**Explosion-protected four-wheeled patrol robot with a pan-tilt camera head**

**Who needs it**
- Refineries and filling stations send people on rounds among flammable gas. They want these rounds done unattended, day and night.

**What it does**
- Reads gauges, finds hot spots, listens to machines and detects gas, with an alarm of its own.
- Finds its way without marks on the floor.
- Looks all round without unwinding, and from straight up to straight down, at 25°/s or more. The head must not drop when power fails.
- Carries 2 kg of extra instruments on the head.

**Where it works**
- Zone 1, gas group IIB, protection level Gb, to the IEC 60079 series. IP66.
- At most 800 mm wide, 1,100 mm long, and 1,200 mm high in any head position.
- Turns round in a passage 1.2 m wide.
- Slopes of 20°, and short ramps of 30°.
- At most 400 kg.

**Duty**
- At least 0.5 m/s.
- 48 V supply; eight hours at an average of 240 W.
- Charges itself at the site's wireless dock. The dock's receiver is given: 200 × 190 × 42 mm, centred 250 mm above the floor, facing backward.

**Safety and service**
- A stop button on the robot halts the wheels.
- A dead robot can be towed and lifted.
- A tyre can be changed without opening the main electronics enclosure.

**Business**
- 60 robots a year.
- A premium product: approval and uptime matter more than price, but tooling must suit the small number.
- Processes and suppliers are open.

**Design reasoning**

**What the site asks of the machine**

Ethylene sets the pressure. I take 8 bar for an explosion and 12 bar for the type test. My sum of masses is 275 kg for the hull, 4 × 11.2 for the wheels, 15 for the column and 19.5 for the tilting pods: 354 kg. The specification states this sum, and I size the drives for it. The centre of mass is estimated 17 mm behind the middle and 298 mm high.

**1. Contain the explosion.** A purged enclosure could be thinner. But the hull holds about 375 × 266 × 733 mm, or 73 litres, to be flushed at every start, and its gas supply would have to last eight hours. I choose flameproof rooms. Hull, lidar housing, pedestal, column, each camera and each lamp are separate, with potted leads between them, so that pressure cannot pile up from one room into the next. Plain flame paths are nominally 25 mm or longer, not counting O-ring grooves and chamfers; screwed covers rely on eight turns of thread, and cemented glass on 12 mm.

**2. Skid steering.** A steered axle at 30° on the 440 mm wheelbase has a turning radius of 440 / tan 30° = 762 mm at the rear axle, which is too much for the passage. Four driven wheels turn on the spot, and the front brim corners sweep a circle of about 1.07 m. The price is tyre scrub.

**3. A welded hull with a bolted lid.** At 60 a year, casting patterns for a box this size are hard to justify. S355 plate is cut by laser and welded: 12.7 mm for floor and nose, 9.5 mm for sides and tail. Two bulkheads stiffen the floor and carry the electronics tray.
- The seal encloses 397 × 758 mm. At 1.2 N/mm² that lifts the lid with 361 kN, or 9.5 kN for each of 38 M12 screws tightened to 50 kN.
- Three ribs, 80 mm high, keep the lid flat. The joint is estimated to open 0.17 mm at 8 bar, where 0.2 is allowed. The pressure test must prove this.

**4. Wheel loads bypass the gearbox.** A wheel on the reducer's shaft would hang 115 mm from the reducer's face and bend the shaft inside its 0.2 mm flame gap. So a fixed sleeve carries each hub on two 7009 bearings, and the shaft inside transmits torque only. The tyre's middle lies 2 mm from that of the outer bearing.

Each drive has a 400 W servo and an 80:1 reducer: 1.27 × 80 × 0.9 = 91 N m rated, 160 peak.

| Case, one rear wheel | Needed |
|---|---|
| Turning on the spot, grip 0.9: 0.9 × 935 N × 220/299 × 0.142 m | 88 N m |
| 20° slope, rear axle bearing 79 % | 66 N m |
| 30° ramp, rear axle bearing 93 % | 115 N m, short-time |

The robot tips backward at atan(203/298) = 34°. On a 30° ramp the tail clears the ground by about 7 mm. A start uphill at 9.81 × (cos 30° × 203/298 − sin 30°) = 0.9 m/s² is enough to tip it there. Before release the rear axle must move back by about 80 mm, and the servo drivers behind it make way: less 10 mm for the masses that move along, (203 + 70)/298 = 0.92, so tyres of grip 0.9 would only just slip before the robot tips backward, and the 80 mm must be set again once the centre of mass is measured. Nose-down, (237 + 10)/298 = 0.83 is below that grip, so a hard stop can lift the rear wheels: gentler braking, also by the stop button, has to be worked out. With the axle moved, turning on the spot takes 0.9 × 912 N × 260/299 × 0.142 = 101 N m at each front wheel, which is above rated, but for seconds only.

**5. Two pods on one hollow shaft.** Thermal and zoom cameras sit either side of the column, each with a lamp above. The lamps are aluminium, because they stand 127 mm off the tilt axis; the housings are 304.
- Both axes end in the same 50:18 gears: 4 × 2.78 × 0.95, or about 10.5 N m rated.
- Tilt needs an estimated 9.5 N m in motion with the payload's centre 140 mm in front of its axis, and less with it below. A planetary gearbox could let the pods fall without a brake, so tilt has a self-locking worm gearbox.
- Pan needs little on the level. On a 30° ramp the payload adds 2 × 9.81 × 0.5 × 0.213 m = 2.1 N m. A planetary gearbox and an 18-way slip ring suit endless turning.
- Extra instruments are screwed to a steel plate, 80 × 100 mm, on two bosses under the zoom camera. In front they would hide its window; below, they balance part of the lamps' weight. Their centre may lie 60 mm under the plate, which is 140 mm from the tilt axis.

**6. Light covers that hold no charge.** Steel of 1.5 mm over the two main covers' 0.88 m² would weigh about 10 kg; 3 mm ABS weighs under 3. But all the plastic covers show 0.99 m², against 0.01 m² allowed for bare insulating surface. Each therefore gets a conductive primer, earthed to the hull, under antistatic paint.

**7. Sight and supply.** The lidar looks through a turret window. The closed turret back and two tie pillars leave it about 200°. Four rear ultrasonic sensors cover the slow way back to the dock. The battery gives 48 × 60 = 2,880 Wh and lies low between the bulkheads. With 40 Ah, eight hours would hold only for a new battery drained to empty; aged to 80 % and drained by 90 %, it would last 1,920 × 0.8 × 0.9 / 240 = 5.8 h. The pack is made to 280 × 310 × 160 mm, which leaves 5 mm to each bulkhead and asks 207 Wh a litre, where bare LiFePO4 cells give about 300.

**Leads through the walls**
- Leads pass the hull's walls through barrier glands, potted bushings and the potted lidar post. Those of the detector and the front brim sensors run in 16 mm steel conduits to terminal chambers between the wheels.
- Supply and video rise through the pedestal and slip ring, then leave by the tilt shaft's ends.
- The stop button drops the wheel contactor and the brakes, and cuts the head; computer and radio stay on.

**How the pieces are made**
- Hull: laser-cut and welded, stress-relieved, then milled at the flange and bored at the axle pads, so that welding cannot distort the fits.
- Sleeves, hubs, shafts and screwed covers: turned; the bearing seats of hubs and shafts ground.
- Rims: sand-cast, then turned.
- Main covers: vacuum-formed with 3° of draft. The turret cover is printed in nylon powder, which needs no tool for its window.
- Fenders, rails and hatch: laser-cut, then rolled or bent.
- Bought: motors, reducers, bearings, seals, battery, most electronics, sensors, tyres and glass.

**How it goes together**
1. Weld and machine the hull.
2. Lower in the geared motors; fit axle cartridges and hubs from outside.
3. Fit battery, drivers, tray and charging receiver.
4. Add front plate, conduits, detector, fenders and wheels.
5. Close the lid; bolt on lidar housing and pedestal; fit the covers.
6. Build and wire the head on the bench, pot its leads, close its covers, and bolt it on.

For a tyre, six wheel bolts release the rim. For the electronics, the covers, the lidar housing and the pedestal with its head come off first. Then 38 screws free a lid of about 46 kg, which is lifted by slings through its ribs.

**Check against the brief**

| Target | Verdict |
|---|---|
| Zone 1, IIB, Gb | To be tested; the lid joint has little margin |
| IP66 | To be tested |
| Width 800, length 1,100 | Met: 699 and 986 mm |
| Height 1,200 | Met: 1,030 level, 1,078 at the worst tilt |
| 1.2 m passage | About 1.07 m now, but 2 × √(250² + 515²) mm = 1.14 m once the rear axle has moved, and the turning centre half as far; to be tested |
| 400 kg | Met by estimate, 354 kg; to be weighed |
| 0.5 m/s | Met: 0.56 |
| 20° slope | Met on torque; grip to be tested |
| 30° short ramp | Missed, and not yet safe: above rated torque, and 4° from tipping. New places for the servo drivers and their leads, which the moved rear drives would strike, have to be worked out; centre of mass and hard stops to be tested once the rear axle has moved |
| Eight hours at 240 W, 48 V | Met by calculation: aged to 80 % and drained by 90 %, the battery gives 2,880 × 0.8 × 0.9 / 240 = 8.6 h |
| Head range and speed | Range met: endless pan, tilt ±90°; straight down, the robot's own covers are in the way. Speed not shown yet: the gearing is meant for 30°/s and 40°/s, but even at 25°/s the tilt stepper turns at 25/6 × 50 × 50/18 = 579 rpm and the pan stepper, with its 51:1 gearbox, at 590 rpm, and their torque there has to be worked out |
| 2 kg payload | Plate fitted. To be tested: tilt has an estimated 1 N m to spare with the payload's centre 140 mm in front of the tilt axis, and less further out; on the plate, below the axis, it balances part of the lamps' weight |
| Head holds without power | Tilt relies on the self-locking worm, to be tested under vibration; pan relies on motor detent, to be tested on slopes |
| Gauges, heat, sound, gas | Equipment fitted; performance to be tested |
| Navigation without marks | To be tested; the lidar is blind behind |
| Wireless dock | Receiver position met; its plastic face needs its own static-charge certificate; docking and charging to be tested |
| Stop button | Fitted; gentler braking has to be worked out, and stopping tested |
| Towing and lifting | Provided by two eyes, a brake-release socket and four lugs; to be tested |
| Tyre change | Met: six bolts outside the hull release the rim |
| 60 a year, premium cost | Processes suit the number; not costed |

The missing service hatch is my own trade-off: fewer sealed joints, but slow access. As uptime matters more than price, this stays open: the time to reach the electronics has to be worked out, and the buyer asked whether it will do. The model still has the rear axle and servo drivers in their old places.

design.py (build123d, millimetres) builds the pieces and their assembly, and ends with product, the parts list, where each made piece names the folder of its shop programs. Its other words: bodies: what moves as one, the first standing still; joins: how the copies of a body hold; joints: a tree, each at 0 in the pose drawn; couples: gears, screws, belts and cables; rolls: how it runs on the floor; cables: drawn only; order: each copy with the way it comes from, and how far; show: about six seconds of the product at work; along: threaded on before the wire is fixed; yearly: how many are made in a year; spec: the ratings, loads, sizes and flows of such a product; drives: what moves each axis; tools: tool points with their payload; unit: two parts of one bought reducer or screw. Part 1 of 5:

FILE: design.py
"""Flameproof four-wheeled patrol robot with a pan-tilt head, a lidar and a gas detector. Its front looks toward -y."""
import functools
from math import acos, cos, degrees, radians, sin, tan

from build123d import *


# ---------------------------------------------------------------- stock and standards
FOIL, THIN, SHEET, GUARD, RAIL, PANEL, GRID_T = 0.76, 1.21, 1.52, 1.9, 2.28, 3.04, 3.42  # sheet gauges
TRAY, WALL, HEAVY, DECK = 6.35, 9.53, 12.7, 19.05  # plate gauges
PITCH = {3: 0.5, 4: 0.7, 5: 0.8, 6: 1, 8: 1.25, 10: 1.5, 12: 1.75, 16: 1.5, 20: 1.5, 24: 1.5}
TAP_DRILL = {3: 2.5, 4: 3.3, 5: 4.2, 6: 5, 8: 6.8, 10: 8.5, 12: 10.2}
CLEAR = {3: 3.4, 4: 4.5, 5: 5.5, 6: 6.6, 8: 9, 10: 11, 12: 13.5}  # ISO 273 medium
HEAD = {3: 5.5, 4: 7, 5: 8.5, 6: 10, 8: 13, 10: 16, 12: 18}  # ISO 4762
HEX_KEY = {3: 2.5, 4: 3, 5: 4, 6: 5, 8: 6, 10: 8, 12: 10}
SUNK_HEAD = 2.24  # ISO 10642, times the thread
EDGE, SHEET_EDGE, LEAD = 0.5, 0.25, 1  # broken edge, that of thin sheet, lead-in
# Hull, lidar housing, pedestal, column, each camera and each lamp are flameproof rooms of their own to IEC 60079-1, group IIB. Every passage between two is potted, so that no pressure piles.
# No screw passes a wall, and no O-ring or chamfer counts toward a flame path. Each path is greased, and lies on the dry side of its seal
FLAME_GAP, RUNNING_GAP, FLAME_PATH = 0.1, 0.2, 25  # on the diameter of a spigot and of a shaft, and the unbroken length
SLIP_FIT = 0.02
WELD_GAP = 0.2
CORD, GROOVE_W, GROOVE_DEEP, RING_LAND = 2, 2.65, 1.45, 2  # O-ring, its groove (25 % squeeze), and how far from the weather end of a joint this begins
SPIGOT_L = FLAME_PATH + 6  # with its O-ring and its lead-in
PLUG_L, PLUG_PITCH, PLUG_RELIEF, PLUG_MOUTH, PLUG_RUN_OUT = 24, 1.5, 3, 0.2, 3  # a screwed cover, from its shoulder: a plain neck, the O-ring in a relief, and eight turns, its flame path
LOCK_L, LOCK_AT, LOCK_ROOM, LOCK_CONE = 8, 3.5, 1.2, 2  # a set screw, M3, locks that neck; the O-ring passes its hole untouched, and a cone leads it in
SPANNER_HOLE, SPANNER_DEEP, SPANNER_ANGLES = 7, 4.5, (150, 330)  # for the pin spanner that tightens a cover
CEMENT, CEMENT_L, GASKET, GASKET_SET = 0.2, 12, 1.5, 1.25  # a glass's bed and its length; rubber sheet, free and squeezed
KEY_W, KEY_SUNK, KEY_ROOM = 6, 3.5, 2.8  # DIN 6885: width, depth in the shaft, depth in the hub; one size down, for the hollow shafts of 25
WASHER_T, SEALING_WASHER_T = 1.6, 1
GLAND, ENTRY, BUSHING = 16, 20, 24  # cable entries, all of 1.5 pitch


def circle(diameter, count, first=0):
    """Evenly spaced places on a pitch circle."""
    return [(diameter / 2 * cos(a), diameter / 2 * sin(a)) for a in (radians(first + 360 * k / count) for k in range(count))]


def four(x, y):
    """The corners of a rectangle about the origin."""
    return [(a * x, b * y) for a in (-1, 1) for b in (-1, 1)]


# ---------------------------------------------------------------- wheels
WHEEL_R, TYRE_W, HALF_TRACK, HALF_BASE = 142, 90, 299, 220
RIM_D, TREADS, TREAD_LONG, TREAD_DEEP = 196, 20, 36, 9
RIM_RIB_D, RIM_RIB_W, TYRE_STRETCH = 206, 24, 10
CORNERS = four(1, 1)  # left front, left rear, right front, right rear

# ---------------------------------------------------------------- hull
HULL_HALF, HULL_FRONT, HULL_BOTTOM, HULL_ROUND, HULL_FLARE = 200, -375, 78, 18, 16
FLARE_ROUND = 1.5  # the flare's tip, which a hand meets
HULL_REAR = 380  # it leaves a ramp of 33 degrees
SIDE_X, SIDE_BOTTOM, FLOOR_Z = 197, 86, 80  # set back from the end plates, for the corner welds
FLOOR_TOP, FLOOR_HALF = FLOOR_Z + HEAVY, SIDE_X - WALL
HULL_MID, INSIDE_FRONT, INSIDE_REAR = (HULL_FRONT + HULL_REAR) / 2, HULL_FRONT + HEAVY, HULL_REAR - WALL
JOINT_Z, FLANGE_T, LID_STEP, LID_PLAY = 361, 16.5, 2, 0.5  # the flange and the lid's rim are milled from 19.05 plate once they are welded
HULL_TOP, LID_TOP = JOINT_Z - FLANGE_T, 374
SEAT_Z, SEAT_DRIP = 377, 2  # raised seats for pedestal and lidar post, whose flanges are so much wider, and shed the rain
DECK_W, DECK_L, DECK_ROUND, FLANGE_W, OPENING_ROUND = 456, HULL_REAR - HULL_FRONT + 62, 24, 57, 10
LID_BOLT, LID_BOLT_IN, LID_BOLT_PITCH, SIDE_BOLTS, END_BOLTS = 12, 18, 58, 13, 6  # as near the wall as its seam allows, against prying
LID_BOLTS = ([(s * (DECK_W / 2 - LID_BOLT_IN), LID_BOLT_PITCH * (k - (SIDE_BOLTS - 1) / 2)) for s in (-1, 1) for k in range(SIDE_BOLTS)]
             + [(LID_BOLT_PITCH * (k - (END_BOLTS - 1) / 2), s * (DECK_L / 2 - LID_BOLT_IN)) for s in (-1, 1) for k in range(END_BOLTS)])
LID_JACKS = [(s * (DECK_W / 2 - LID_BOLT_IN), -LID_BOLT_PITCH / 2) for s in (-1, 1)]  # threads in which two of its bolts lift the lid off
LID_SEAL_IN, LID_CORD, LID_GROOVE_W, LID_GROOVE_DEEP = 29.5, 3, 4, 2.3
RIB_Y, RIB_L, RIB_H, RIB_CREST, RIB_END, SLING_HOLE, SLING_AT = (-160, 10, 265), 384, 80, 180, 15, 22, (70, 45)
ANTENNA_X, ANTENNA_Y, ANTENNA_TOP, ANTENNA_LUG_R = 163, 480, 860, 20
REAR_GLANDS = [(-70, 270), (ANTENNA_X, 270)]  # charger, antenna
POWER_AT, POWER_STROKE, RELEASE_AT = (150, 170), 3, (-150, 170)
LUG_OUT, LUG_W, LUG_SCREWS, GRIP_W, GRIP_H = 91, 110, [(20, -35), (20, 35)], 20, 16
BULKHEAD_Y, BULKHEAD_TOP, BULKHEAD_SCREWS, BULKHEAD_WINDOW = 165, 285, (-140, 0, 140), (280, 110, 20)
BULKHEAD_WINDOW_Z = 199
BOSS_D, BOSS_H, FRONT_BOSS_H = 18, 12, 24
CHAMBER_L, CHAMBER_H, CHAMBER_DEEP, CHAMBER_WALL, CHAMBER_Z = 120, 100, 46, 10, 215
CHAMBER_ROUND, CHAMBER_SCREW_PITCH = 15, 50
CHAMBER_SCREWS = four(CHAMBER_SCREW_PITCH / 2, (CHAMBER_H - CHAMBER_WALL) / 2) + four((CHAMBER_L - CHAMBER_WALL) / 2, CHAMBER_SCREW_PITCH / 2)  # two in each wall

# ---------------------------------------------------------------- axle: stations run outward from the face of the hull's pad
PAD_D, PAD_H, PAD_T, PAD_BORE, AXLE_HOLE, PAD_DEEP, PAD_WEB = 132, 96, 29, 84, 94, 35, 7
AXLE_X, REDUCER_AT = SIDE_X + PAD_T, -PAD_DEEP - PAD_WEB
SLEEVE_FLANGE_D, SLEEVE_FLANGE_H, SLEEVE_FLANGE_T, SLEEVE_NOSE_D = 128, 94, 10, 57
SLEEVE_BOLTS = four(48, 28)
REDUCER_D, REDUCER_PILOT, REDUCER_BOLTS, REDUCER_BORE_L = 80, 60, circle(70, 4, 45), 66
REDUCER_REACH, REDUCER_NECK = 113, 66  # face to the motor's axis; output axis to the motor's face
SERVO_W, SERVO_L, SERVO_PILOT, SERVO_BOLTS, SERVO_SHAFT, SERVO_FLANGE = 60, 135, 50, circle(70, 4, 45), 14, 8
JOURNAL, BEARING_D, BEARING_W, BEARING_GAP, SEAL_LAND, SEAL_W = 45, 75, 16, 26, 55, 8  # two 7009, back to back
BEARING_SEAT, JOURNAL_SEAT = BEARING_D - 0.02, JOURNAL - SLIP_FIT  # N6, ground: the outer rings are pressed in; g6: the inner rings slide on, and the nut clamps them
PRELOAD = 0.02  # the spacer is ground so much shorter than the shoulder between the outer rings
SPACER_D, NUT_D, NUT_W, NUT_THREAD_L, NUT_PITCH, RELIEF_W, RELIEF_DEEP = 53, 65, 10, 11, 1.5, 2.5, 1.2  # KM9, M45 x 1.5
HUB_IN, INNER_BEARING = 11, 21
OUTER_BEARING = INNER_BEARING + BEARING_W + BEARING_GAP
NUT_AT = OUTER_BEARING + BEARING_W
SLEEVE_END = NUT_AT + NUT_THREAD_L
HUB_D, HUB_FACE, HUB_FLANGE_D, HUB_FLANGE_T, HUB_SHOULDER_D = 92, 85, 120, 12, 68
WHEEL_BOLTS = circle(102, 6, 30)
CONE_FLANGE_T, CONE_D, CONE_TIP_D, CONE_TIP, CONE_FLOOR, CONE_PILOT_L, CONE_RING_LAND = 8, 76, 46, 118, 91, 5.5, 1.5
CAP_D, CAP_T, CAP_BORE, CAP_FLOAT, CAP_RECESS = 38, 5, 32, 0.5, 11  # the cap stands clear of the cone, and seals in its bore
CAP_AT = CONE_TIP + CAP_FLOAT
RIM_WEB, RIM_WEB_T, RIM_W = HUB_FACE + CONE_FLANGE_T, 10, 84
TYRE_AT = HALF_TRACK - AXLE_X
SHAFT_D, SHAFT_MID_D, SHAFT_RELIEF_D, SHAFT_PATH_END, SHAFT_IN, SHAFT_END = 25, 28, 30, 9, -106, CAP_AT - CONE_PILOT_L
SHAFT_SHOULDERS, SHAFT_SEAT, SHAFT_THREAD_L = (-26, 74), SHAFT_D + 0.01, 14  # k5
INNER_SEAT_D, INNER_SEAT_L, OUTER_SEAT_D = 47, 12, 37  # a 6005 inside, a 6805 outside
AXLE_CLIP_AT = SHAFT_SHOULDERS[0] - INNER_SEAT_L  # a circlip behind the 6005 stops the shaft outward
AXLE_KEY, AXLE_KEY_SUNK, AXLE_KEY_ROOM, AXLE_KEY_AT = (56, 8, 7), 4, 3.3, -74  # DIN 6885; its flank bears 51 N/mm2 at the rated torque, 89 at the peak
DRIVE_HEX, DRIVE_HEX_PLAY, DRIVE_HEX_D = 21, 0.1, 24  # floats in the cone; its flats bear 64 N/mm2 at the rated torque, 112 at the peak

# ---------------------------------------------------------------- fenders, front plate, conduits
FENDER_R, FENDER_TOP, FENDER_TIP, FENDER_IN, FENDER_W = 175, 308, 240, 238, 100
FENDER_ANGLE = degrees(acos((FENDER_TIP - FENDER_TOP + FENDER_R) / FENDER_R))
FENDER_RAIL_L, FENDER_WEB, FENDER_RAIL_TOP, FENDER_SCREW_Z, FENDER_SCREWS = 720, 313, 335, 326, (-310, 0, 310)
FRONT_PLATE_Y = HULL_FRONT - FRONT_BOSS_H
FRONT_PLATE_W, FRONT_PLATE_Z = 280, (105, 338)
FRONT_SCREWS = [(x, z) for x in (-128, 128) for z in (124, 208, 292)]
DETECTOR_Z, DETECTOR_PLATE_W, DETECTOR_PLATE_Z = 256, 108, (174, 334)
DETECTOR_PLATE_SCREWS = [(x, z) for x in (-39, 39) for z in (184, 321)]
DETECTOR_WAIST_W, DETECTOR_WAIST_Z, DETECTOR_NOTCH_W, DETECTOR_NOTCH_H = 72, (228, 290), 48, 17
DETECTOR_SCREWS, DETECTOR_LUG_T = [(-48, 218), (48, 218)], 8
DETECTOR_Y = FRONT_PLATE_Y - TRAY - PANEL
PORT_X, PORT_UP, PORT_OUT, CASE_DEEP, COVER_DEEP = 54, 32, 27, 52, 20
CONDUIT_D, CONDUIT_WALL, CONDUIT_BEND, CONDUIT_X, UNION_STOP = 16, 1.5, 24, 222, 10
CONDUIT_END = -CHAMBER_L / 2 - UNION_STOP
RISER_Y, RISER_TOP = -417, 303
CONDUIT_CLIP_Y, CONDUIT_CLIP_TAB = -345, 20
DETECTOR_CONDUIT = [(-PORT_X - UNION_STOP, DETECTOR_Y - PORT_OUT, DETECTOR_Z + PORT_UP), (-CONDUIT_X, DETECTOR_Y - PORT_OUT, DETECTOR_Z + PORT_UP),
                    (-CONDUIT_X, DETECTOR_Y - PORT_OUT, CHAMBER_Z), (-CONDUIT_X, CONDUIT_END, CHAMBER_Z)]
RISER_CONDUIT = [(CONDUIT_X, RISER_Y, RISER_TOP), (CONDUIT_X, RISER_Y, CHAMBER_Z), (CONDUIT_X, CONDUIT_END, CHAMBER_Z)]
CHARGER, CHARGER_FACE, CHARGER_Z, CHARGER_RIB_X = (200, 190, 42), 505, 250, 112  # its face is the robot's rearmost
CHARGER_Y, CHARGER_SCREWS = CHARGER_FACE - CHARGER[2], four(CHARGER_RIB_X, 70)
CHARGER_RIB_BOTTOM, CHARGER_RIB_TOE, CHARGER_RIB_HALF, CHARGER_RIB_WINDOW, TOW_EYE, TOW_EYE_AT = 110, 20, 85, (34, 100, 52), 26, (36, 166)

# ---------------------------------------------------------------- shell
SHELL_T, SHELL_ROUND, SHELL_COVE, CHAMFER_LEAN = 3, 6, 3, 30
DRAFT = 3  # the flanks lean in to leave the forming tool
BRIM_Z, BRIM_TOP, BRIM_HALF, BRIM_FRONT, BRIM_FRONT_HALF, BRIM_CORNER, BRIM_REAR = 362, 410, 274, -475, 250, 115, 455
NOSE_HALF, NOSE_TOP = 141, 432
BEAD_X, BEAD_L, BEAD_R, BEAD_H = 204, 830, 10, 1.2  # on the brim, along the foot of each flank
BODY_HALF, GLACIS_Y, BONNET_Y, BONNET_TOP, BONNET_SHOULDER = 195, -435, -165, 540, 490
NOTCH_X, NOTCH_Y, NOTCH_Z = -90, -135, 480
HOUSE_FRONT, HOUSE_REAR, HOUSE_SHOULDER, HOUSE_TOP = 10, 432, 554, 604
SEAM_Y, SEAM_GAP, PEDESTAL_OPENING, LIDAR_OPENING = 227, 1, 182, 134
SENSOR_X, SENSOR_Z, PANEL_HOLE = (-184, -62, 62, 184), 387, 22
REAR_SENSOR_X = (-222, -74, 74, 222)  # they watch the way to the dock, where the lidar is blind
SHELL_SCREWS, SHELL_SCREW_Z, SHELL_RAIL_Y, SHELL_RAIL_TOP = (-243, -119, -60, 39, 255, 315), 388, (-275, 335), 400
STOP_AT, STOP_STROKE, FLANK_Y, MICROPHONE_Z, BEACON_Z = (-140, -210), 4, 170, 488, 484
LID_GLANDS = [STOP_AT, (-130, FLANK_Y), (130, FLANK_Y), (120, 310)]  # stop button, beacon, microphone, rear sensors
FLANK_SCREW, BRIM_TOP_SCREW = (85, 430), (218, 425)
HATCH_HALF, HATCH_SCREW_X, HATCH_SLOT, INSERT_D = 110, 101, 150, 6
RATING_PLATE, RATING_PLATE_AT = (80, 115), (378, 482)
TURRET_Y, TURRET_R, TURRET_BACK, TURRET_TOP, TURRET_WINDOW, TURRET_WINDOW_BACK = -307, 68, 85, 657, (580, 623), 27
TURRET_FOOT_R, TURRET_FOOT_BACK, TURRET_SCREW = 80, 112, (74, -209)

# ---------------------------------------------------------------- lidar
LIDAR_Z, LIDAR_BOLTS = 562, circle(84, 4, 45)  # the stations of the housing run upward from the lidar's foot
LIDAR_POST_D, LIDAR_POST_FLANGE, LIDAR_POST_FLANGE_T, LIDAR_POST_BORE, LIDAR_POST_SPIGOT = 56, 108, 12, 22, 40
LID_SPIGOT_L, POST_RING, FOOT_RING = 18, 96, 204  # on the lid a face O-ring of this bore lies outside the screws and the whole flame path
LIDAR_POST_BOLTS, LIDAR_BASE_BOLTS, LIDAR_RING_BOLTS, LIDAR_TIES = circle(84, 4, 45), circle(43, 4), circle(115, 6), circle(90, 3, 90)
LIDAR_CASE_D, LIDAR_PLUG_D, LIDAR_FLANGE_T, LIDAR_BOSS_D, LIDAR_FLOOR, LIDAR_BASE_SEAT, LIDAR_CABLE_BORE = 128, 102, 8, 72, 16, 6, 26
GLASS_TUBE_D, GLASS_TUBE_BORE, GLASS_TUBE_AT, GLASS_TUBE_L = 120, 110, 4, 71
LIDAR_CAP_T, LIDAR_CAP_RECESS, LIDAR_TIE_SEAT, LIDAR_POCKET, LIDAR_PILLAR_D, LIDAR_PILLAR_L = 12, 2, 10, 76, 8, GLASS_TUBE_L - 2 * CEMENT_L

# ---------------------------------------------------------------- pedestal, pan and column
PAN_Y, TILT_Z = 135, 840
COLUMN_D, COLUMN_BORE, COLUMN_THREAD, COLUMN_POCKET, PEDESTAL_BORE, RING_BORE = 146, 138, 140, 128, 140, 134
FOOT_D, FOOT_T, FOOT_SPIGOT, FOOT_BORE, FOOT_BOLTS, TUBE_SEAT = 216, 12, 110, 96, circle(192, 12, 15), 3
RING_D, RING_Z, RING_T, BASE_T, BASE_BOLTS = 178, 612, 16, 17, circle(162, 6, 30)
BASE_Z = RING_Z + RING_T
PEDESTAL_L = RING_Z - (SEAT_Z + FOOT_T - TUBE_SEAT)
BASE_HUB_D, PILLAR_D, PILLAR_PLACES, PAN_PLATE_D, PAN_SETTING = 108, 10, circle(92, 4, 45), 124, 1.5
PAN_UPPER = BASE_Z + BASE_T - SEAL_W - 2 - BEARING_W  # undersides of the two bearings
PAN_LOWER = PAN_UPPER - BEARING_GAP - BEARING_W
COLUMN_Z, COLUMN_FOOT_H, COLUMN_L = BASE_Z + BASE_T + 1, SPIGOT_L - TUBE_SEAT, 292
CAP_Z = COLUMN_Z + COLUMN_FOOT_H + COLUMN_L
COLUMN_CAP_D, COLUMN_CAP_H, COLUMN_CAP_T = 152, 36, 8
SPINDLE_Z, SPINDLE_FLANGE_D, SPINDLE_FLANGE_T, SPINDLE_BOLTS = COLUMN_Z + SPIGOT_L, 84, 9, circle(70, 4)

# ---------------------------------------------------------------- gearing of pan and tilt
MODULE, WHEEL_TEETH, PINION_TEETH, BACKLASH = 1.25, 50, 18, 0.03  # off each gear: 0.11 degrees at the wheel
GEAR_CENTRES = MODULE * (WHEEL_TEETH + PINION_TEETH) / 2
GEAR_BORE, GEAR_W, GEAR_L, GEAR_KEY_L, GEAR_KEY_AT, GEAR_SCREW_AT = 25, 10, 28, 16, 15, 16.5
ENCODER_BORE, ENCODER_D, ENCODER_T = 44, 58, 2
GEAR_HUB_D = ENCODER_BORE - 0.05  # on both sides of the teeth it centres an encoder ring
PINION_W, PINION_HUB_D, PINION_HUB_L = 12, 18, 9
GEAR_TO_PLATE, CABLE_BORE = 11, 13
STEPPER_SHAFT, STEPPER_PILOT, STEPPER_BOLTS, STEPPER_SHAFT_L = 8, 22, circle(28, 4, 45), 24  # NEMA 17 planetary gearbox
WORM_BOLTS, WORM_SHAFT_L = [(x, y) for x in (-11, 29) for y in (-14, 14)], 30  # worm gearbox 58 x 40, with the same pilot
READ_HEAD_AT, READ_HEAD_BOLTS, SLIP_RING_D, SLIP_RING_BOLTS = 30, (-10, 10), 22, circle(35, 3, 60)
PAN_CABLE_WAY, PAN_CABLE_HOLE = (0, 52), 13
PAN_GEAR_SEAT = PAN_LOWER - NUT_THREAD_L - 1
PAN_GEAR_Z = PAN_GEAR_SEAT - GEAR_L
PAN_KEY_Z, PAN_PLATE_TOP = PAN_GEAR_Z + GEAR_KEY_AT, PAN_GEAR_Z - GEAR_TO_PLATE
PILLAR_L = PAN_LOWER - PAN_PLATE_TOP
TILT_GEAR_X = 44
TILT_PLATE_X = TILT_GEAR_X - GEAR_W - GEAR_TO_PLATE
HUB_BEARING_BORE, HUB_BEARING_D, HUB_BEARING_W = 40, 52, GEAR_L - GEAR_W - GEAR_TO_PLATE  # 6808, between the tilt's wheel and its bracket
HUB_BEARING_SEAT, BRACKET_SEAT, BRACKET_BORE = HUB_BEARING_BORE + 0.01, HUB_BEARING_D - 0.02, 48  # k5, N6
BRACKET_TOP, BRACKET_W, BRACKET_X, BRACKET_SCREWS = 910, 80, TILT_PLATE_X - WALL / 2, (-25, 25)
BRACKET_FOOT_Z, BRACKET_FOOT_W, BRACKET_FOOT_H, BRACKET_ARCH = SPINDLE_Z + 1, 112, 26, (84, 11)
PIN_D, PIN_L, PIN_HOLE, PINS = 5, 20, 5.1, [(BRACKET_X, y) for y in (-49, 49)]
STOP_SCREW_AT, STOP_ANGLE = 17.5, 95  # the head of a screw in the wheel meets a stub's dog so far up and down

# ---------------------------------------------------------------- tilt
STUB_D, STUB_IN, STUB_OUT = 46, 52, 96
DOG_L, DOG_AT = 5, round(HEAD[5] / 2 - STOP_SCREW_AT * cos(radians(STOP_ANGLE)), 1)
TILT_BEARING_X, TILT_BEARING_D, TILT_BEARING_W, CLIP_T, CLIP_GROOVE_D, CLIP_GROOVE_W = 79, 37, 7, 1.2, 23.9, 1.3  # 6805, DIN 471
CLIP_X, TILT_SEAT = TILT_BEARING_X + TILT_BEARING_W + 0.1, TILT_BEARING_D - 0.03  # N7
NECK_D, NECK_IN = 50, 97
NECK_SHOULDER, NECK_OUT, NECK_END_D, NECK_SCREW_X, FLAT_DEEP, FLAT_L = NECK_IN + SPIGOT_L, 144, 22, 136, 1, 10
NECK_FLAT, NECK_FLAT_X, NECK_BOLT_X, NECK_BOLTS = 18, 122, 131, (-11, 11)  # the seat of the camera's tray
TILT_KEY_SEAT, TILT_CABLE_SLOT, TILT_CABLE_SLOT_W = (-4, 38), (-44, -8), 9

# ---------------------------------------------------------------- pods: stations run forward from the tilt axis
CAMERA_X, CAMERA_D, CAMERA_BORE, CAMERA_THREAD, CAMERA_REAR, CAMERA_FRONT = 160, 114, 106, 108, -120, 113
FACE_D, FACE_L, FACE_LIP, ZOOM_WINDOW, THERMAL_WINDOW, THERMAL_FLARE = 103, 27, 8, 70, 52, 62
WINDOW_D, WINDOW_T, SLEEVE_BORE, WINDOW_FLANGE_D, WINDOW_FLANGE_T, WINDOW_BOLTS = 80, 8, 72, 100, 4, circle(92, 4)
WINDOW_AT = FACE_L - FACE_LIP - CEMENT - WINDOW_T
GRID_D, GRID_PITCH, GRID_BAR, GRID_AT = 58, 12, 2.5, 23.5
REAR_CAP_L, REAR_CAP_FLOOR, REAR_CAP_POCKET, REAR_CAP_HOLES = 10, 14, 94, circle(80, 2)
MODULE_Y, MODULE_REAR, MODULE_FRONT, MODULE_SCREWS = -28, 26, 80, [(x, z) for x in (-16, 16) for z in (38, 70)]
MODULE_TRAY_W, MODULE_TRAY_END, MODULE_TRAY_TOP, MODULE_TRAY_WINDOW = 72, 78, 18, (44, 34)
SHADE_SPACER_D, SHADE_SPACER_H = 10, 10
SHADE_Z, SHADE_ANGLE, SHADE_SCREWS = (-125, 160), 65, (-70, 10)
HOOD_Z, HOOD_ANGLE, HOOD_SCREWS = (5, 146), 94, (25, 70)
PAYLOAD_PLATE, PAYLOAD_BOSS_H, PAYLOAD_SCREWS, PAYLOAD_HOLES = (80, 100), 16, [(0, -30), (0, 30)], four(30, 40)
LAMP_UP, POST_AT, SOCKET_D, SOCKET_TOP, POST_D, POST_TOP = 127, 50, 30, 70, 28, 89
SOCKET_IN, SOCKET_BORE, POST_BORE, POST_SCREW_AT, POST_FLAT_L = 31, 20, 10, 36, 6
LAMP_D, LAMP_L, LAMP_BORE, LAMP_FLOOR, BEZEL_L, BEZEL_LIP, LAMP_WINDOW = 100, 118, 90.5, 17, 12, 4, 70
BEZEL_THREAD, LENS_D, LENS_FRONT, LENS_H, PILOT_HOLE, LAMP_BOARD_T = 92, 20, 18, 11, 9, 0.8
PRESSURE_THREAD, PRESSURE_PITCH, PRESSURE_RING_L, PRESSURE_NOSE, PRESSURE_SLOT_W, PRESSURE_SLOT_DEEP = 82, 1, 7, 2, 4, 2  # the ring behind a lamp's glass
PRESSURE_RING_AT, PRESSURE_THREAD_END = -CEMENT - GASKET_SET, -2  # from the shoulder of the bezel, whose thread ends short of the cement
REFLECTOR_AT = LAMP_L - 1 - PANEL
LAMP_BOARD_TOP, HEAT_PAD_T = REFLECTOR_AT - LENS_H, 0.25
CARRIER_TOP = LAMP_BOARD_TOP - LAMP_BOARD_T - HEAT_PAD_T
CARRIER_D, CARRIER_DISC_T, CARRIER_STEM, CARRIER_BORE, CARRIER_SEAT = 78, 10, 30, 11, 44
LED_PLACES, LAMP_BOARD_D, LAMP_BOARD_SCREWS, LAMP_CABLE_AT, LAMP_CABLE_HOLE = [*circle(44, 6), (0, 0)], 70, circle(56, 3, 90), (0, -23), 7

# ---------------------------------------------------------------- potted passages: the place and the diameter of each lead
POTTING_L = 25
POST_LEADS = [((6, 0), 4), ((-6, 0), 4)]  # the lidar's supply and data
BUSHING_LEADS = list(zip(circle(10, 4), (4, 3, 4, 4)))  # the head's supply, pan encoder, video, pan motor
SPINDLE_LEADS = [((-2, 2), 3), ((2, 2), 3), ((0, -2.5), 3.5)]  # left and right video, supply
SHAFT_LEADS = [((1.5, -2.2), 3), ((-2.5, 0), 3), ((1.5, 2.2), 3)]  # a camera's supply, its video, the lamp
LAMP_LEADS = [((0, 0), 3)]

# ---------------------------------------------------------------- electrics in the hull
BOARD_T, BOARD_HOLE, BOARD_SPACER = 1.6, 3.2, 18
AXIS_BOARD_D, AXIS_BOARD_BORE, AXIS_BOARD_SCREWS = 104, 20, circle(94, 4, 45)
POWER_BOARD, POWER_BOARD_SCREWS = (130, 90), four(60, 40)
POWER_PLUGS = {"supply": (-44, -33), "lidar": (-18, -33), "router": (4, -33), "drivers": (34, -33), "computer": (-52, -4),
               "pan": (-42, 33), "head": (-18, 33), "stop": (2, 33), "fittings": (22, 33), "detector": (44, 33)}
AXIS_PLUGS = {"supply": (0, -24), "motor": (0, 43), "encoder": (-20, -38), "left pod": (-43, 0), "right pod": (43, 0)}
BOSS_TOP, TRAY_TOP = FLOOR_TOP + BOSS_H, BULKHEAD_TOP + TRAY
TRAY_W, TRAY_L, BATTERY_LEAD_AT, TRAY_LEAD_HOLE = 324, 348, (45, 30), 32
POWER_BOARD_AT, PAN_BOARD_AT = (85, -103), (-100, 108)
FOOT_PLATE = 3  # the thickness of a bought unit's mounting ears
BATTERY, BATTERY_SCREWS = (280, 310, 160), four(155, 100)
CONVERTER, CONVERTER_Y, CONVERTER_SCREWS = (180, 50, 60), -315, [(-100, 0), (100, 0)]
DRIVER, DRIVER_X, DRIVER_SCREWS = (36, 80, 130), (-100, -35, 100, 35), [(0, -45), (0, 45)]
DRIVER_PLATE, DRIVER_PLATE_Y, DRIVER_PLATE_SCREWS = (310, 102), 315, four(142, 30)
UNITS = {  # on the tray: place, size, ears
    "Computer": ((-82, -85), (140, 110, 50), four(50, 62)),
    "Safety relay": ((85, -28), (100, 24, 55), [(-40, -18), (40, 18)]),
    "Inertial sensor": ((-8, 10), (36, 36, 22), [(-25, 0), (25, 0)]),
    "Router": ((-103, 22), (80, 56, 28), [(-47, 0), (47, 0)]),
    "Contactor": ((112, 40), (52, 52, 50), [(-34, 0), (34, 0)]),
    "Bus block": ((8, 130), (80, 30, 35), [(-47, 0), (47, 0)]),
    "Barrier": ((112, 115), (70, 24, 42), [(0, -18), (0, 18)]),
}
UNIT_SCREWS = [(at[0] + x, at[1] + y) for at, _, ears in UNITS.values() for x, y in ears]
TRAY_BOARD_SCREWS = [(at[0] + x, at[1] + y) for at, holes in ((POWER_BOARD_AT, POWER_BOARD_SCREWS), (PAN_BOARD_AT, AXIS_BOARD_SCREWS)) for x, y in holes]
TRAY_SCREWS = [(x, s * BULKHEAD_Y) for x in BULKHEAD_SCREWS for s in (-1, 1)]

X, Y, Z = Vector(1, 0, 0), Vector(0, 1, 0), Vector(0, 0, 1)
ON_FLOOR = (Align.CENTER, Align.CENTER, Align.MIN)
HANGING = (Align.CENTER, Align.CENTER, Align.MAX)


# ================================================================ sketches and cutters
def at(origin, z=Z, x=None):
    """A place whose own z, and x, point these ways."""
    z = Vector(z)
    return Location(Plane(origin, x_dir=x or (Y if abs(z.normalized().X) > 0.9 else X), z_dir=z))


def section(*corners):
    """Half the section of a round piece, on XZ: corners are (diameter, z) or (diameter, z, chamfer)."""
    places, points = [Vector(c[0] / 2, c[1]) for c in corners], []
    for k, (corner, here) in enumerate(zip(corners, places)):
        beside = (places[k - 1], places[(k + 1) % len(places)])
        points += [here + (other - here).normalized() * corner[2] for other in beside] if len(corner) > 2 else [here]
    with BuildSketch(Plane.XZ) as sketch:
        Polygon(*points, align=None)
    return sketch.sketch


def groove(d, z, way=1, width=GROOVE_W, deep=GROOVE_DEEP):
    """The corners of a groove in a section that passes it toward way."""
    return (d, z), (d - 2 * deep, z), (d - 2 * deep, z + way * width), (d, z + way * width)


def spigot(d, way, length=SPIGOT_L, z=0, land=RING_LAND):
    """The corners of a spigot from its shoulder at z toward way, with its O-ring's groove and a lead-in."""
    d -= FLAME_GAP
    return (d, z), *groove(d, z + land * way, way), (d, z + length * way, LEAD)


def screw_plug(d, way):
    """The corners of a cover's neck and thread, from its shoulder at z = 0 toward way."""
    return (d, 0), *groove(d, LOCK_L * way, way, deep=PLUG_RELIEF / 2), (d, PLUG_L * way, PLUG_PITCH)


def screw_seat(d, bore, z, way):
    """The corners of the thread that takes such a cover, from its mouth at z toward way."""
    cone, land, start, end = (z + depth * way for depth in (LOCK_L - LOCK_CONE, LOCK_L, LOCK_L + GROOVE_W, PLUG_L + PLUG_RUN_OUT))
    return (d + LOCK_ROOM, z, EDGE), (d + LOCK_ROOM, cone), (d + PLUG_MOUTH, land), (d + PLUG_MOUTH, start), (d, start), (d, end), (bore, end)


def face_groove(bore, width=GROOVE_W):
    """The band on XY in which a face O-ring of this bore lies."""
    with BuildSketch() as sketch:
        Circle((bore + CORD + width) / 2)
        Circle((bore + CORD - width) / 2, mode=Mode.SUBTRACT)
    return sketch.sketch


def folded(plane, points, thickness, radius):
    """The section of bent sheet that lies to the left of the line through points; radius is that inside each bend."""
    points = [Vector(*p) for p in points]
    ways = [(b - a).normalized() for a, b in zip(points, points[1:])]
    lefts = [Z.cross(w) for w in ways]
    other = [p + (a + b) * (thickness / (1 + a.dot(b))) for p, a, b in zip(points, [lefts[0], *lefts], [*lefts, lefts[-1]])]
    with BuildSketch(plane) as sketch:
        Polygon(*points, *other[::-1], align=None)
        for k in range(1, len(points) - 1):
            inner, outer = (other[k], points[k]) if ways[k - 1].cross(ways[k]).Z > 0 else (points[k], other[k])
            fillet(sketch.vertices().sort_by_distance(inner)[0], radius)
            fillet(sketch.vertices().sort_by_distance(outer)[0], radius + thickness)
    return sketch.sketch


def arched(radius, thickness, angle):
    """The section of rolled sheet on XY, reaching angle to each side of +y; radius is the inner one."""
    with BuildSketch() as sketch:
        with BuildLine():
            arcs = [CenterArc((0, 0), r, 90 - angle, 2 * angle) for r in (radius, radius + thickness)]
            for end in (0, 1):
                Line(arcs[0] @ end, arcs[1] @ end)
        make_face()
    return sketch.sketch


def toothed(teeth):
    """An involute spur wheel of 20 degrees, with a tooth on +x."""
    pitch = MODULE * teeth / 2
    base, tip, root = pitch * cos(radians(20)), pitch + MODULE, pitch - 1.25 * MODULE
    roll = lambda r: tan(acos(min(base / r, 1))) - acos(min(base / r, 1))
    half = lambda r: radians(90 / teeth) - BACKLASH / 2 / pitch + roll(pitch) - roll(r)
    polar = lambda r, a: (r * cos(a), r * sin(a))
    radii = [max(base, root) + (tip - max(base, root)) * f for f in (0, 0.15, 0.4, 0.7, 1)]
    with BuildSketch() as sketch:
        with BuildLine():
            for k in range(teeth):
                middle, step = radians(360 * k / teeth), radians(360 / teeth)
                for side in (-1, 1):
                    Spline([polar(r, middle + side * half(r)) for r in radii])
                    if base > root:
                        Line(polar(root, middle + side * half(base)), polar(base, middle + side * half(base)))
                ThreePointArc(*[polar(tip, middle + f * half(tip)) for f in (-1, 0, 1)])
                ThreePointArc(*[polar(root, middle + a) for a in (half(root), step / 2, step - half(root))])
        make_face()
    return sketch.sketch


@functools.cache
def tapped(d, depth):
    """Cutter of a blind thread, downward from the origin, with the tap drill's hole and point under it."""
    core, floor = TAP_DRILL[d], -depth - 2 * PITCH[d]
    with BuildPart() as part:
        revolve(section((0, 1), (d, 1), (d, -depth), (core, -depth), (core, floor), (0, floor - 0.3 * core)), Axis.Z)
    return part.part


@functools.cache
def drilled(d, depth, counterbore=0, sunk=0):
    """Cutter of a plain hole, downward from the origin, with a counterbore of that diameter, sunk so deep."""
    with BuildPart() as part:
        with Locations((0, 0, 1)):
            Cylinder(d / 2, depth + 1, align=HANGING)
            if counterbore:
                Cylinder(counterbore / 2, sunk + 1, align=HANGING)
    return part.part


@functools.cache
def blind(d, depth):
    """Cutter of a plain blind hole, downward from the origin, with the drill's point under it."""
    with BuildPart() as part:
        revolve(section((0, 1), (d, 1), (d, -depth), (0, -depth - 0.3 * d)), Axis.Z)
    return part.part


@functools.cache
def countersunk(thread, depth):
    """Cutter of the seat of an ISO 10642 screw whose head lies flush with the origin."""
    top = SUNK_HEAD * thread
    with BuildPart() as part:
        revolve(section((0, 1), (top, 1), (top, 0), (CLEAR[thread], (CLEAR[thread] - top) / 2), (CLEAR[thread], -depth), (0, -depth)), Axis.Z)
    return part.part


def cut(cutter, places, z=0, down=True):
    """Takes the cutter from the piece being built, at places on the plane z (from above, or from below) or at full locations."""
    with Locations(*[p if isinstance(p, Location) else at((*p, z), Z if down else -Z) for p in places]):
        add(cutter, mode=Mode.SUBTRACT)


def radial(d, z, angles):
    """Places on a cylinder about z, looking outward."""
    return [Rot(0, 0, a) * at((d / 2, 0, z), X) for a in angles]


COLUMN_LOCKS, LAMP_LOCKS = radial(COLUMN_D, COLUMN_L - LOCK_AT, [90]), radial(LAMP_D, LAMP_L - LOCK_AT, [90])  # behind the column, under the hood
CAMERA_LOCKS = radial(CAMERA_D, CAMERA_FRONT - LOCK_AT, [270]) + radial(CAMERA_D, CAMERA_REAR + LOCK_AT, [270])  # underneath


def slot_on(place, length, width):
    """A slot with round ends on the plane of a place."""
    with BuildSketch(Plane(place)) as sketch:
        SlotOverall(length, width)
    return sketch.sketch


def keyway(bore, width=KEY_W, room=KEY_ROOM):
    """The section of a hub's keyway, toward +x."""
    with BuildSketch() as sketch:
        Rectangle(bore / 2 + room, width, align=(Align.MIN, Align.CENTER))
    return sketch.sketch


def hexagon(across, z=0, turn=0):
    with BuildSketch(Plane.XY.offset(z)) as sketch:
        RegularPolygon(across / 2, 6, major_radius=False, rotation=turn)
    return sketch.sketch


# ================================================================ hull: a welded flameproof box
def make_floor():
    with BuildPart() as part:
        Box(2 * FLOOR_HALF, INSIDE_REAR - INSIDE_FRONT, HEAVY, align=(Align.CENTER, Align.MIN, Align.MIN))
        chamfer(part.edges().filter_by(Axis.Y).group_by(Axis.Z)[0], EDGE)
    return part.part


def make_side_plate():
    """x runs along the robot, y is the height above the floor."""
    with BuildPart() as part:
        with BuildSketch():
            with Locations((INSIDE_FRONT, SIDE_BOTTOM)):
                Rectangle(INSIDE_REAR - INSIDE_FRONT, HULL_TOP - SIDE_BOTTOM, align=Align.MIN)
            with Locations((-HALF_BASE, WHEEL_R), (HALF_BASE, WHEEL_R)):
                Circle(AXLE_HOLE / 2, mode=Mode.SUBTRACT)
        extrude(amount=WALL)
        chamfer(part.edges().filter_by(Axis.X).group_by(Axis.Y)[0], EDGE)
        cut(drilled(BUSHING, WALL), [(0, CHAMBER_Z)], WALL)
    return part.part


def make_end_plate(thickness, entries=()):
    """entries: the thread and the place of each fitting. Its edges are broken, but for the top, which is welded to the flange."""
    with BuildPart() as part:
        with BuildSketch() as sketch:
            with BuildLine():
                flare_top = HULL_TOP - 4
                Polyline((0, HULL_BOTTOM), (HULL_HALF, HULL_BOTTOM), (HULL_HALF, flare_top - HULL_FLARE))
                RadiusArc((HULL_HALF, flare_top - HULL_FLARE), (HULL_HALF + HULL_FLARE, flare_top), HULL_FLARE)
                Polyline((HULL_HALF + HULL_FLARE, flare_top), (HULL_HALF + HULL_FLARE, HULL_TOP), (0, HULL_TOP))
                mirror(about=Plane.YZ)
            make_face()
            fillet([v for v in sketch.vertices().group_by(Axis.Y)[0] if abs(v.X) > 1], HULL_ROUND)
            fillet(sketch.vertices().group_by(Axis.Y)[-2], FLARE_ROUND)
        extrude(amount=thickness)
        chamfer([edge for edge in part.edges().filter_by(Plane.XY) if edge.center().Y < HULL_TOP - EDGE], EDGE)
        for d, place in entries:
            cut(drilled(d, thickness), [place], thickness)
    return part.part


def make_nose_plate():
    return make_end_plate(HEAVY)


def make_tail_plate():
    return make_end_plate(WALL, [*[(GLAND, place) for place in REAR_GLANDS], (BUSHING, POWER_AT), (BUSHING, RELEASE_AT)])


def make_charger_rib():
    """Stiffens the tail plate, holds the charging receiver out to its dock, and takes a towing shackle; x runs backward from the plate"""
    reach, (width, height, middle) = CHARGER_Y - HULL_REAR, CHARGER_RIB_WINDOW
    with BuildPart() as part:
        with BuildSketch():
            Polygon((0, CHARGER_RIB_BOTTOM), (CHARGER_RIB_TOE, CHARGER_RIB_BOTTOM), (reach, CHARGER_Z - CHARGER_RIB_HALF), (reach, CHARGER_Z + CHARGER_RIB_HALF),
                    (HULL_MID + DECK_L / 2 - HULL_REAR, HULL_TOP), (0, HULL_TOP), align=None)
            with Locations((middle, CHARGER_Z)):
                SlotOverall(height, width, rotation=90, mode=Mode.SUBTRACT)
            with Locations(TOW_EYE_AT):
                Circle(TOW_EYE / 2, mode=Mode.SUBTRACT)
        extrude(amount=WALL / 2, both=True)
        cut(tapped(5, 12), [at((reach, CHARGER_Z + z, 0), X) for _, z in CHARGER_SCREWS[:2]])
    return part.part


def make_bulkhead():
    """Stiffens floor and sides, and carries the tray"""
    with BuildPart() as part:
        with BuildSketch() as sketch:
            with Locations((0, (FLOOR_TOP + BULKHEAD_TOP) / 2)):
                Rectangle(2 * FLOOR_HALF, BULKHEAD_TOP - FLOOR_TOP)
            chamfer(sketch.vertices().group_by(Axis.Y)[0], 12)
            with Locations((0, BULKHEAD_WINDOW_Z)):
                RectangleRounded(*BULKHEAD_WINDOW, mode=Mode.SUBTRACT)
        extrude(amount=WALL / 2, both=True)
        cut(tapped(5, 12), [at((x, BULKHEAD_TOP, 0), Y) for x in BULKHEAD_SCREWS])
    return part.part


def hull_opening(inset=0):
    with BuildSketch() as sketch:
        RectangleRounded(DECK_W - 2 * (FLANGE_W + inset), DECK_L - 2 * (FLANGE_W + inset), OPENING_ROUND - inset)
    return sketch.sketch


def make_hull_flange():
    with BuildPart() as part:
        with BuildSketch():
            RectangleRounded(DECK_W, DECK_L, DECK_ROUND)
            add(hull_opening(), mode=Mode.SUBTRACT)
        extrude(amount=FLANGE_T)
        chamfer(part.edges().filter_by(Plane.XY), EDGE)
        cut(drilled(LID_BOLT, FLANGE_T), LID_BOLTS, FLANGE_T)
    return part.part


def seal_track(width):
    """The band along which the lid's cord lies."""
    with BuildSketch() as sketch:
        for grow, mode in ((width, Mode.ADD), (-width, Mode.SUBTRACT)):
            RectangleRounded(DECK_W - 2 * LID_SEAL_IN + grow, DECK_L - 2 * LID_SEAL_IN + grow, DECK_ROUND + grow / 2, mode=mode)
    return sketch.sketch


def make_lid():
    """z = 0 is its rim, which makes a flat flame path with the flange, inside the cord. The raised middle locates it, and keeps the rim off the floor when it is set down"""
    top, seat = LID_TOP - JOINT_Z, SEAT_Z - JOINT_Z
    with BuildPart() as part:
        with BuildSketch():
            RectangleRounded(DECK_W, DECK_L, DECK_ROUND)
        extrude(amount=top)
        chamfer(part.edges().filter_by(Plane.XY), EDGE)
        extrude(hull_opening(LID_PLAY), LID_STEP, dir=-Z)
        extrude(seal_track(LID_GROOVE_W), LID_GROOVE_DEEP, dir=Z, mode=Mode.SUBTRACT)
        cut(drilled(CLEAR[LID_BOLT], top), LID_BOLTS, top)
        cut(drilled(LID_BOLT, top), LID_JACKS, top)
        cut(drilled(GLAND, DECK), [(x, y - HULL_MID) for x, y in LID_GLANDS], top)
        for centre, bore, flange, bolts in ((PAN_Y, FOOT_SPIGOT, FOOT_D, FOOT_BOLTS), (TURRET_Y, LIDAR_POST_SPIGOT, LIDAR_POST_FLANGE, LIDAR_POST_BOLTS)):
            with Locations((0, centre - HULL_MID)):
                Cylinder((flange - SEAT_DRIP) / 2, seat, align=ON_FLOOR)
            cut(drilled(bore, DECK), [(0, centre - HULL_MID)], seat)
            cut(tapped(6, 10), [(x, y + centre - HULL_MID) for x, y in bolts], seat)
    return part.part


def make_lid_rib():
    """Keeps the lid flat, and so its flame path shut, under the pressure of an explosion inside. Its holes take the slings that lift the lid"""
    with BuildPart() as part:
        with BuildSketch():
            half = [(RIB_L / 2, 0), (RIB_L / 2, RIB_END), (RIB_CREST / 2, RIB_H)]
            Polygon(*half, *[(-x, y) for x, y in half[::-1]], align=None)
            with Locations(SLING_AT, (-SLING_AT[0], SLING_AT[1])):
                Circle(SLING_HOLE / 2, mode=Mode.SUBTRACT)
        extrude(amount=WALL / 2, both=True)
    return part.part


def make_lifting_lug():
    with BuildPart() as part:
        with BuildSketch() as sketch:
            Rectangle(LUG_OUT, LUG_W, align=(Align.MIN, Align.CENTER))
            fillet(sketch.vertices().group_by(Axis.X)[-1], 5)
            with Locations((LUG_OUT - GRIP_W - 20, 0)):
                SlotOverall(LUG_W - 30, 28, rotation=90, mode=Mode.SUBTRACT)
        extrude(amount=WALL)
        cut(drilled(6, WALL), LUG_SCREWS, WALL)
    return part.part


def make_lug_grip():
    with BuildPart() as part:
        Box(GRIP_W, LUG_W - 10, GRIP_H)
    return part.part

def make_antenna_lug():
    with BuildPart() as part:
        reach = ANTENNA_Y - HULL_MID - DECK_L / 2
        with BuildSketch():
            Circle(ANTENNA_LUG_R)
            Rectangle(2 * ANTENNA_LUG_R, reach, align=(Align.CENTER, Align.MAX))
            Circle(ENTRY / 2 + 0.5, mode=Mode.SUBTRACT)
        extrude(amount=WALL)
    return part.part


def make_boss(height=BOSS_H):
    """A weld boss, M6, so that no screw pierces the hull"""
    with BuildPart() as part:
        revolve(section((6, 0), (BOSS_D, 0, EDGE), (BOSS_D, height, EDGE), (6, height)), Axis.Z)
    return part.part


def make_front_boss():
    return make_boss(FRONT_BOSS_H)


def make_axle_pad():
    """Welded all round to the outside of the side plate, and faced and bored in the finished hull. Its plug ends flush inside, and leaves the seams of floor and bulkhead free.
    The reducer's screws lie behind the sleeve's flame path"""
    plug, inside = AXLE_HOLE - WELD_GAP, -PAD_T - WALL
    with BuildPart() as part:
        revolve(section((REDUCER_PILOT, REDUCER_AT), (REDUCER_D, REDUCER_AT), (REDUCER_D, inside), (plug, inside, EDGE), (plug, -PAD_T), (PAD_D, -PAD_T), (PAD_D, 0, EDGE),
                        (PAD_BORE, 0, LEAD), (PAD_BORE, -PAD_DEEP), (REDUCER_PILOT, -PAD_DEEP)), Axis.Z)
        Box(PAD_D + 1, PAD_H, -2 * REDUCER_AT, mode=Mode.INTERSECT)
        cut(tapped(8, 17), SLEEVE_BOLTS)
        cut(drilled(CLEAR[6], PAD_WEB), REDUCER_BOLTS, -PAD_DEEP)
    return part.part


def chamber_outline(inset=0):
    with BuildSketch() as sketch:
        RectangleRounded(CHAMBER_L - 2 * inset, CHAMBER_H - 2 * inset, CHAMBER_ROUND - inset)
    return sketch.sketch


def make_terminal_chamber():
    """An increased-safety chamber between the wheels, where a conduit ends"""
    with BuildPart() as part:
        extrude(chamber_outline(), CHAMBER_DEEP)
        extrude(chamber_outline(CHAMBER_WALL), CHAMBER_DEEP, mode=Mode.SUBTRACT)
        cut(tapped(4, 10), CHAMBER_SCREWS, CHAMBER_DEEP)
        cut(drilled(ENTRY, CHAMBER_WALL), [at((-CHAMBER_L / 2, 0, CONDUIT_X - SIDE_X), -X)])
    return part.part


def make_chamber_gasket():
    with BuildPart() as part:
        extrude(chamber_outline(-1), GASKET)
        extrude(chamber_outline(CHAMBER_WALL + 1), GASKET, mode=Mode.SUBTRACT)
        cut(drilled(CLEAR[4], GASKET), CHAMBER_SCREWS, GASKET)
    return part.part


def make_chamber_cover():
    with BuildPart() as part:
        extrude(chamber_outline(-1), PANEL)
        cut(drilled(CLEAR[4], PANEL), CHAMBER_SCREWS, PANEL)
    return part.part


# ================================================================ axle and wheel
def make_axle_sleeve():
    """Carries the hub outside and the shaft inside; its spigot and the narrow part of its bore are flame paths"""
    inner, outer = SHAFT_SHOULDERS
    nose = inner - INNER_SEAT_L
    with BuildPart() as part:
        revolve(section(
            (INNER_SEAT_D, nose, EDGE), (SLEEVE_NOSE_D, nose, LEAD), (SLEEVE_NOSE_D, -SPIGOT_L), *spigot(PAD_BORE, -1)[::-1],
            (SLEEVE_FLANGE_D, 0, EDGE), (SLEEVE_FLANGE_D, SLEEVE_FLANGE_T, LEAD), (JOURNAL_SEAT, SLEEVE_FLANGE_T),
            *groove(JOURNAL_SEAT, NUT_AT - RELIEF_W, 1, RELIEF_W, RELIEF_DEEP), (JOURNAL_SEAT, SLEEVE_END, LEAD),
            (OUTER_SEAT_D, SLEEVE_END, EDGE), (OUTER_SEAT_D, outer), (32, outer), (32, outer - 1), (SHAFT_RELIEF_D, outer - 1), (SHAFT_RELIEF_D, SHAFT_PATH_END), (SHAFT_MID_D, SHAFT_PATH_END),
            (SHAFT_MID_D, inner + 1), (40, inner + 1), (40, inner), (INNER_SEAT_D, inner)), Axis.Z)
        with Locations((0, SLEEVE_FLANGE_H / 2 + 15, SLEEVE_FLANGE_T / 2), (0, -SLEEVE_FLANGE_H / 2 - 15, SLEEVE_FLANGE_T / 2)):
            Box(SLEEVE_FLANGE_D, 30, SLEEVE_FLANGE_T + 2, mode=Mode.SUBTRACT)
        cut(drilled(CLEAR[8], SLEEVE_FLANGE_T), SLEEVE_BOLTS, SLEEVE_FLANGE_T)
    return part.part


def make_seal_collar():
    """The hardened, stainless track of the hub's seal"""
    with BuildPart() as part:
        revolve(section((JOURNAL, SLEEVE_FLANGE_T, LEAD), (SEAL_LAND, SLEEVE_FLANGE_T, EDGE), (SEAL_LAND, INNER_BEARING, LEAD), (JOURNAL, INNER_BEARING, EDGE)), Axis.Z)
    return part.part


def make_axle_shaft():
    """Carries torque only: it is keyed in the reducer, and its hexagon floats in the drive cone. The 6005 sits between its shoulder and its circlip"""
    root, middle, (inner, outer), (key_l, key_w, _) = SHAFT_D - SLIP_FIT, SHAFT_MID_D - RUNNING_GAP, SHAFT_SHOULDERS, AXLE_KEY
    with BuildPart() as part:
        revolve(section((0, SHAFT_IN), (root, SHAFT_IN, LEAD), (root, AXLE_CLIP_AT - CLIP_GROOVE_W), (CLIP_GROOVE_D, AXLE_CLIP_AT - CLIP_GROOVE_W),
                        (CLIP_GROOVE_D, AXLE_CLIP_AT), (SHAFT_SEAT, AXLE_CLIP_AT), (SHAFT_SEAT, inner), (middle, inner, 0.3),
                        (middle, outer, 0.3), (SHAFT_SEAT, outer), (SHAFT_SEAT, SLEEVE_END - LEAD), (DRIVE_HEX_D, SLEEVE_END), (DRIVE_HEX_D, SHAFT_END, LEAD), (0, SHAFT_END)), Axis.Z)
        extrude(slot_on(at((SHAFT_D / 2, 0, AXLE_KEY_AT), X, Z), key_l, key_w), -AXLE_KEY_SUNK, mode=Mode.SUBTRACT)
        with BuildSketch(Plane.XY.offset(SLEEVE_END)):
            Circle(SHAFT_D)
            add(hexagon(DRIVE_HEX - DRIVE_HEX_PLAY, turn=30), mode=Mode.SUBTRACT)
        extrude(amount=SHAFT_END - SLEEVE_END, mode=Mode.SUBTRACT)
        cut(tapped(6, SHAFT_THREAD_L), [(0, 0)], SHAFT_END)
    return part.part


def make_bearing_spacer():
    """Sets the preload of a pair of bearings, in each hub and in the pan base"""
    length = BEARING_GAP - PRELOAD
    with BuildPart() as part:
        revolve(section((JOURNAL, 0, EDGE), (SPACER_D, 0, EDGE), (SPACER_D, length, EDGE), (JOURNAL, length, EDGE)), Axis.Z)
    return part.part


def make_wheel_hub():
    back, shoulder = HUB_FACE - HUB_FLANGE_T, INNER_BEARING + BEARING_W
    with BuildPart() as part:
        revolve(section((BEARING_SEAT, HUB_IN, LEAD), (HUB_D, HUB_IN, LEAD), (HUB_D, back), (HUB_FLANGE_D, back, EDGE), (HUB_FLANGE_D, HUB_FACE, EDGE),
                        (BEARING_SEAT, HUB_FACE, LEAD), (BEARING_SEAT, OUTER_BEARING), (HUB_SHOULDER_D, OUTER_BEARING), (HUB_SHOULDER_D, shoulder), (BEARING_SEAT, shoulder)), Axis.Z)
        cut(drilled(8, HUB_FLANGE_T), WHEEL_BOLTS, HUB_FACE)
    return part.part


def make_drive_cone():
    """The wheel bolts clamp its flange between hub and rim. The O-ring on its pilot and the cap in its tip shut the hub."""
    hollow, floor = NUT_D + 3, SHAFT_END - CAP_FLOAT
    with BuildPart() as part:
        revolve(section((hollow, HUB_FACE - CONE_PILOT_L), *spigot(BEARING_D, -1, CONE_PILOT_L, HUB_FACE, CONE_RING_LAND)[::-1], (HUB_FLANGE_D, HUB_FACE, EDGE), (HUB_FLANGE_D, RIM_WEB, EDGE),
                        (CONE_D - 0.1, RIM_WEB), (CONE_D - 0.1, RIM_WEB + RIM_WEB_T + 4), (CONE_TIP_D, CONE_TIP), (CAP_BORE, CONE_TIP, LEAD), (CAP_BORE, floor),
                        (DRIVE_HEX, floor), (DRIVE_HEX, CONE_FLOOR, LEAD), (hollow, CONE_FLOOR)), Axis.Z)
        extrude(hexagon(DRIVE_HEX, turn=30), CONE_TIP, mode=Mode.SUBTRACT)
        cut(drilled(CLEAR[8], CONE_FLANGE_T), WHEEL_BOLTS, RIM_WEB)
    return part.part


def make_axle_cap():
    """Seats on the shaft's end, with an O-ring round its screw. The O-ring on its spigot seals in the cone wherever the shaft stands, and does not pull on it."""
    with BuildPart() as part:
        revolve(section((0, -CONE_PILOT_L), *spigot(CAP_BORE - DRIVE_HEX_PLAY, -1, CONE_PILOT_L, land=CONE_RING_LAND)[::-1], (CAP_D, 0, EDGE), (CAP_D, CAP_T, LEAD), (0, CAP_T)), Axis.Z)
        cut(countersunk(6, CAP_T + CONE_PILOT_L), [(0, 0)], CAP_T)
        cut(drilled(CAP_RECESS, GROOVE_DEEP), [(0, 0)], -CONE_PILOT_L, down=False)
    return part.part


def rim_rib(less, z):
    """The corners of the rib that keeps a tyre from walking off"""
    low, high = z - RIM_RIB_W / 2, z + RIM_RIB_W / 2
    return (RIM_D - less, low), (RIM_RIB_D - less, low, 2), (RIM_RIB_D - less, high, 2), (RIM_D - less, high)


def make_rim():
    inner, outer, web = TYRE_AT - RIM_W / 2, TYRE_AT + RIM_W / 2, RIM_WEB + RIM_WEB_T
    with BuildPart() as part:
        revolve(section((178, inner, LEAD), (RIM_D, inner, 2), *rim_rib(0, TYRE_AT), (RIM_D, outer, LEAD), (184, outer, LEAD),
                        (182, outer - 4), (168, outer - 4, LEAD), (166, outer - 8), (152, outer - 8, LEAD), (144, web), (CONE_D, web, EDGE), (CONE_D, RIM_WEB, LEAD), (172, RIM_WEB, 5)), Axis.Z)
        cut(drilled(CLEAR[8], RIM_WEB_T), WHEEL_BOLTS, web)
    return part.part


def make_tyre():
    """Solid, with staggered grooves in both shoulders; its bore is stretched by 5 % over the rim and its rib, and bonded."""
    half, d, bore = TYRE_W / 2, 2 * WHEEL_R, RIM_D - TYRE_STRETCH
    with BuildPart() as part:
        revolve(section((bore, -RIM_W / 2), (RIM_D + 8, -half), (d - 44, -half), (d - 8, 5 - half), (d, 16 - half), (d, half - 16), (d - 8, half - 5), (d - 44, half), (RIM_D + 8, half),
                        (bore, RIM_W / 2), *rim_rib(TYRE_STRETCH, 0)[::-1]), Axis.Z)
        with BuildPart(mode=Mode.PRIVATE) as notch:
            with BuildSketch(Plane.YZ.offset(WHEEL_R - TREAD_DEEP)):
                Polygon((-4, half - TREAD_LONG), (4, half - TREAD_LONG), (7, half + 1), (-7, half + 1), align=None)
            extrude(amount=TREAD_DEEP + 1)
        cut(notch.part, [Rot(0, 0, 180 * k / TREADS) * Rot(180 * (k % 2), 0, 0) for k in range(2 * TREADS)])
    return part.part


# ================================================================ fenders, front plate, conduits
def make_fender():
    with BuildPart() as part:
        extrude(arched(FENDER_R - GUARD, GUARD, FENDER_ANGLE), FENDER_W, dir=Z)
    return part.part
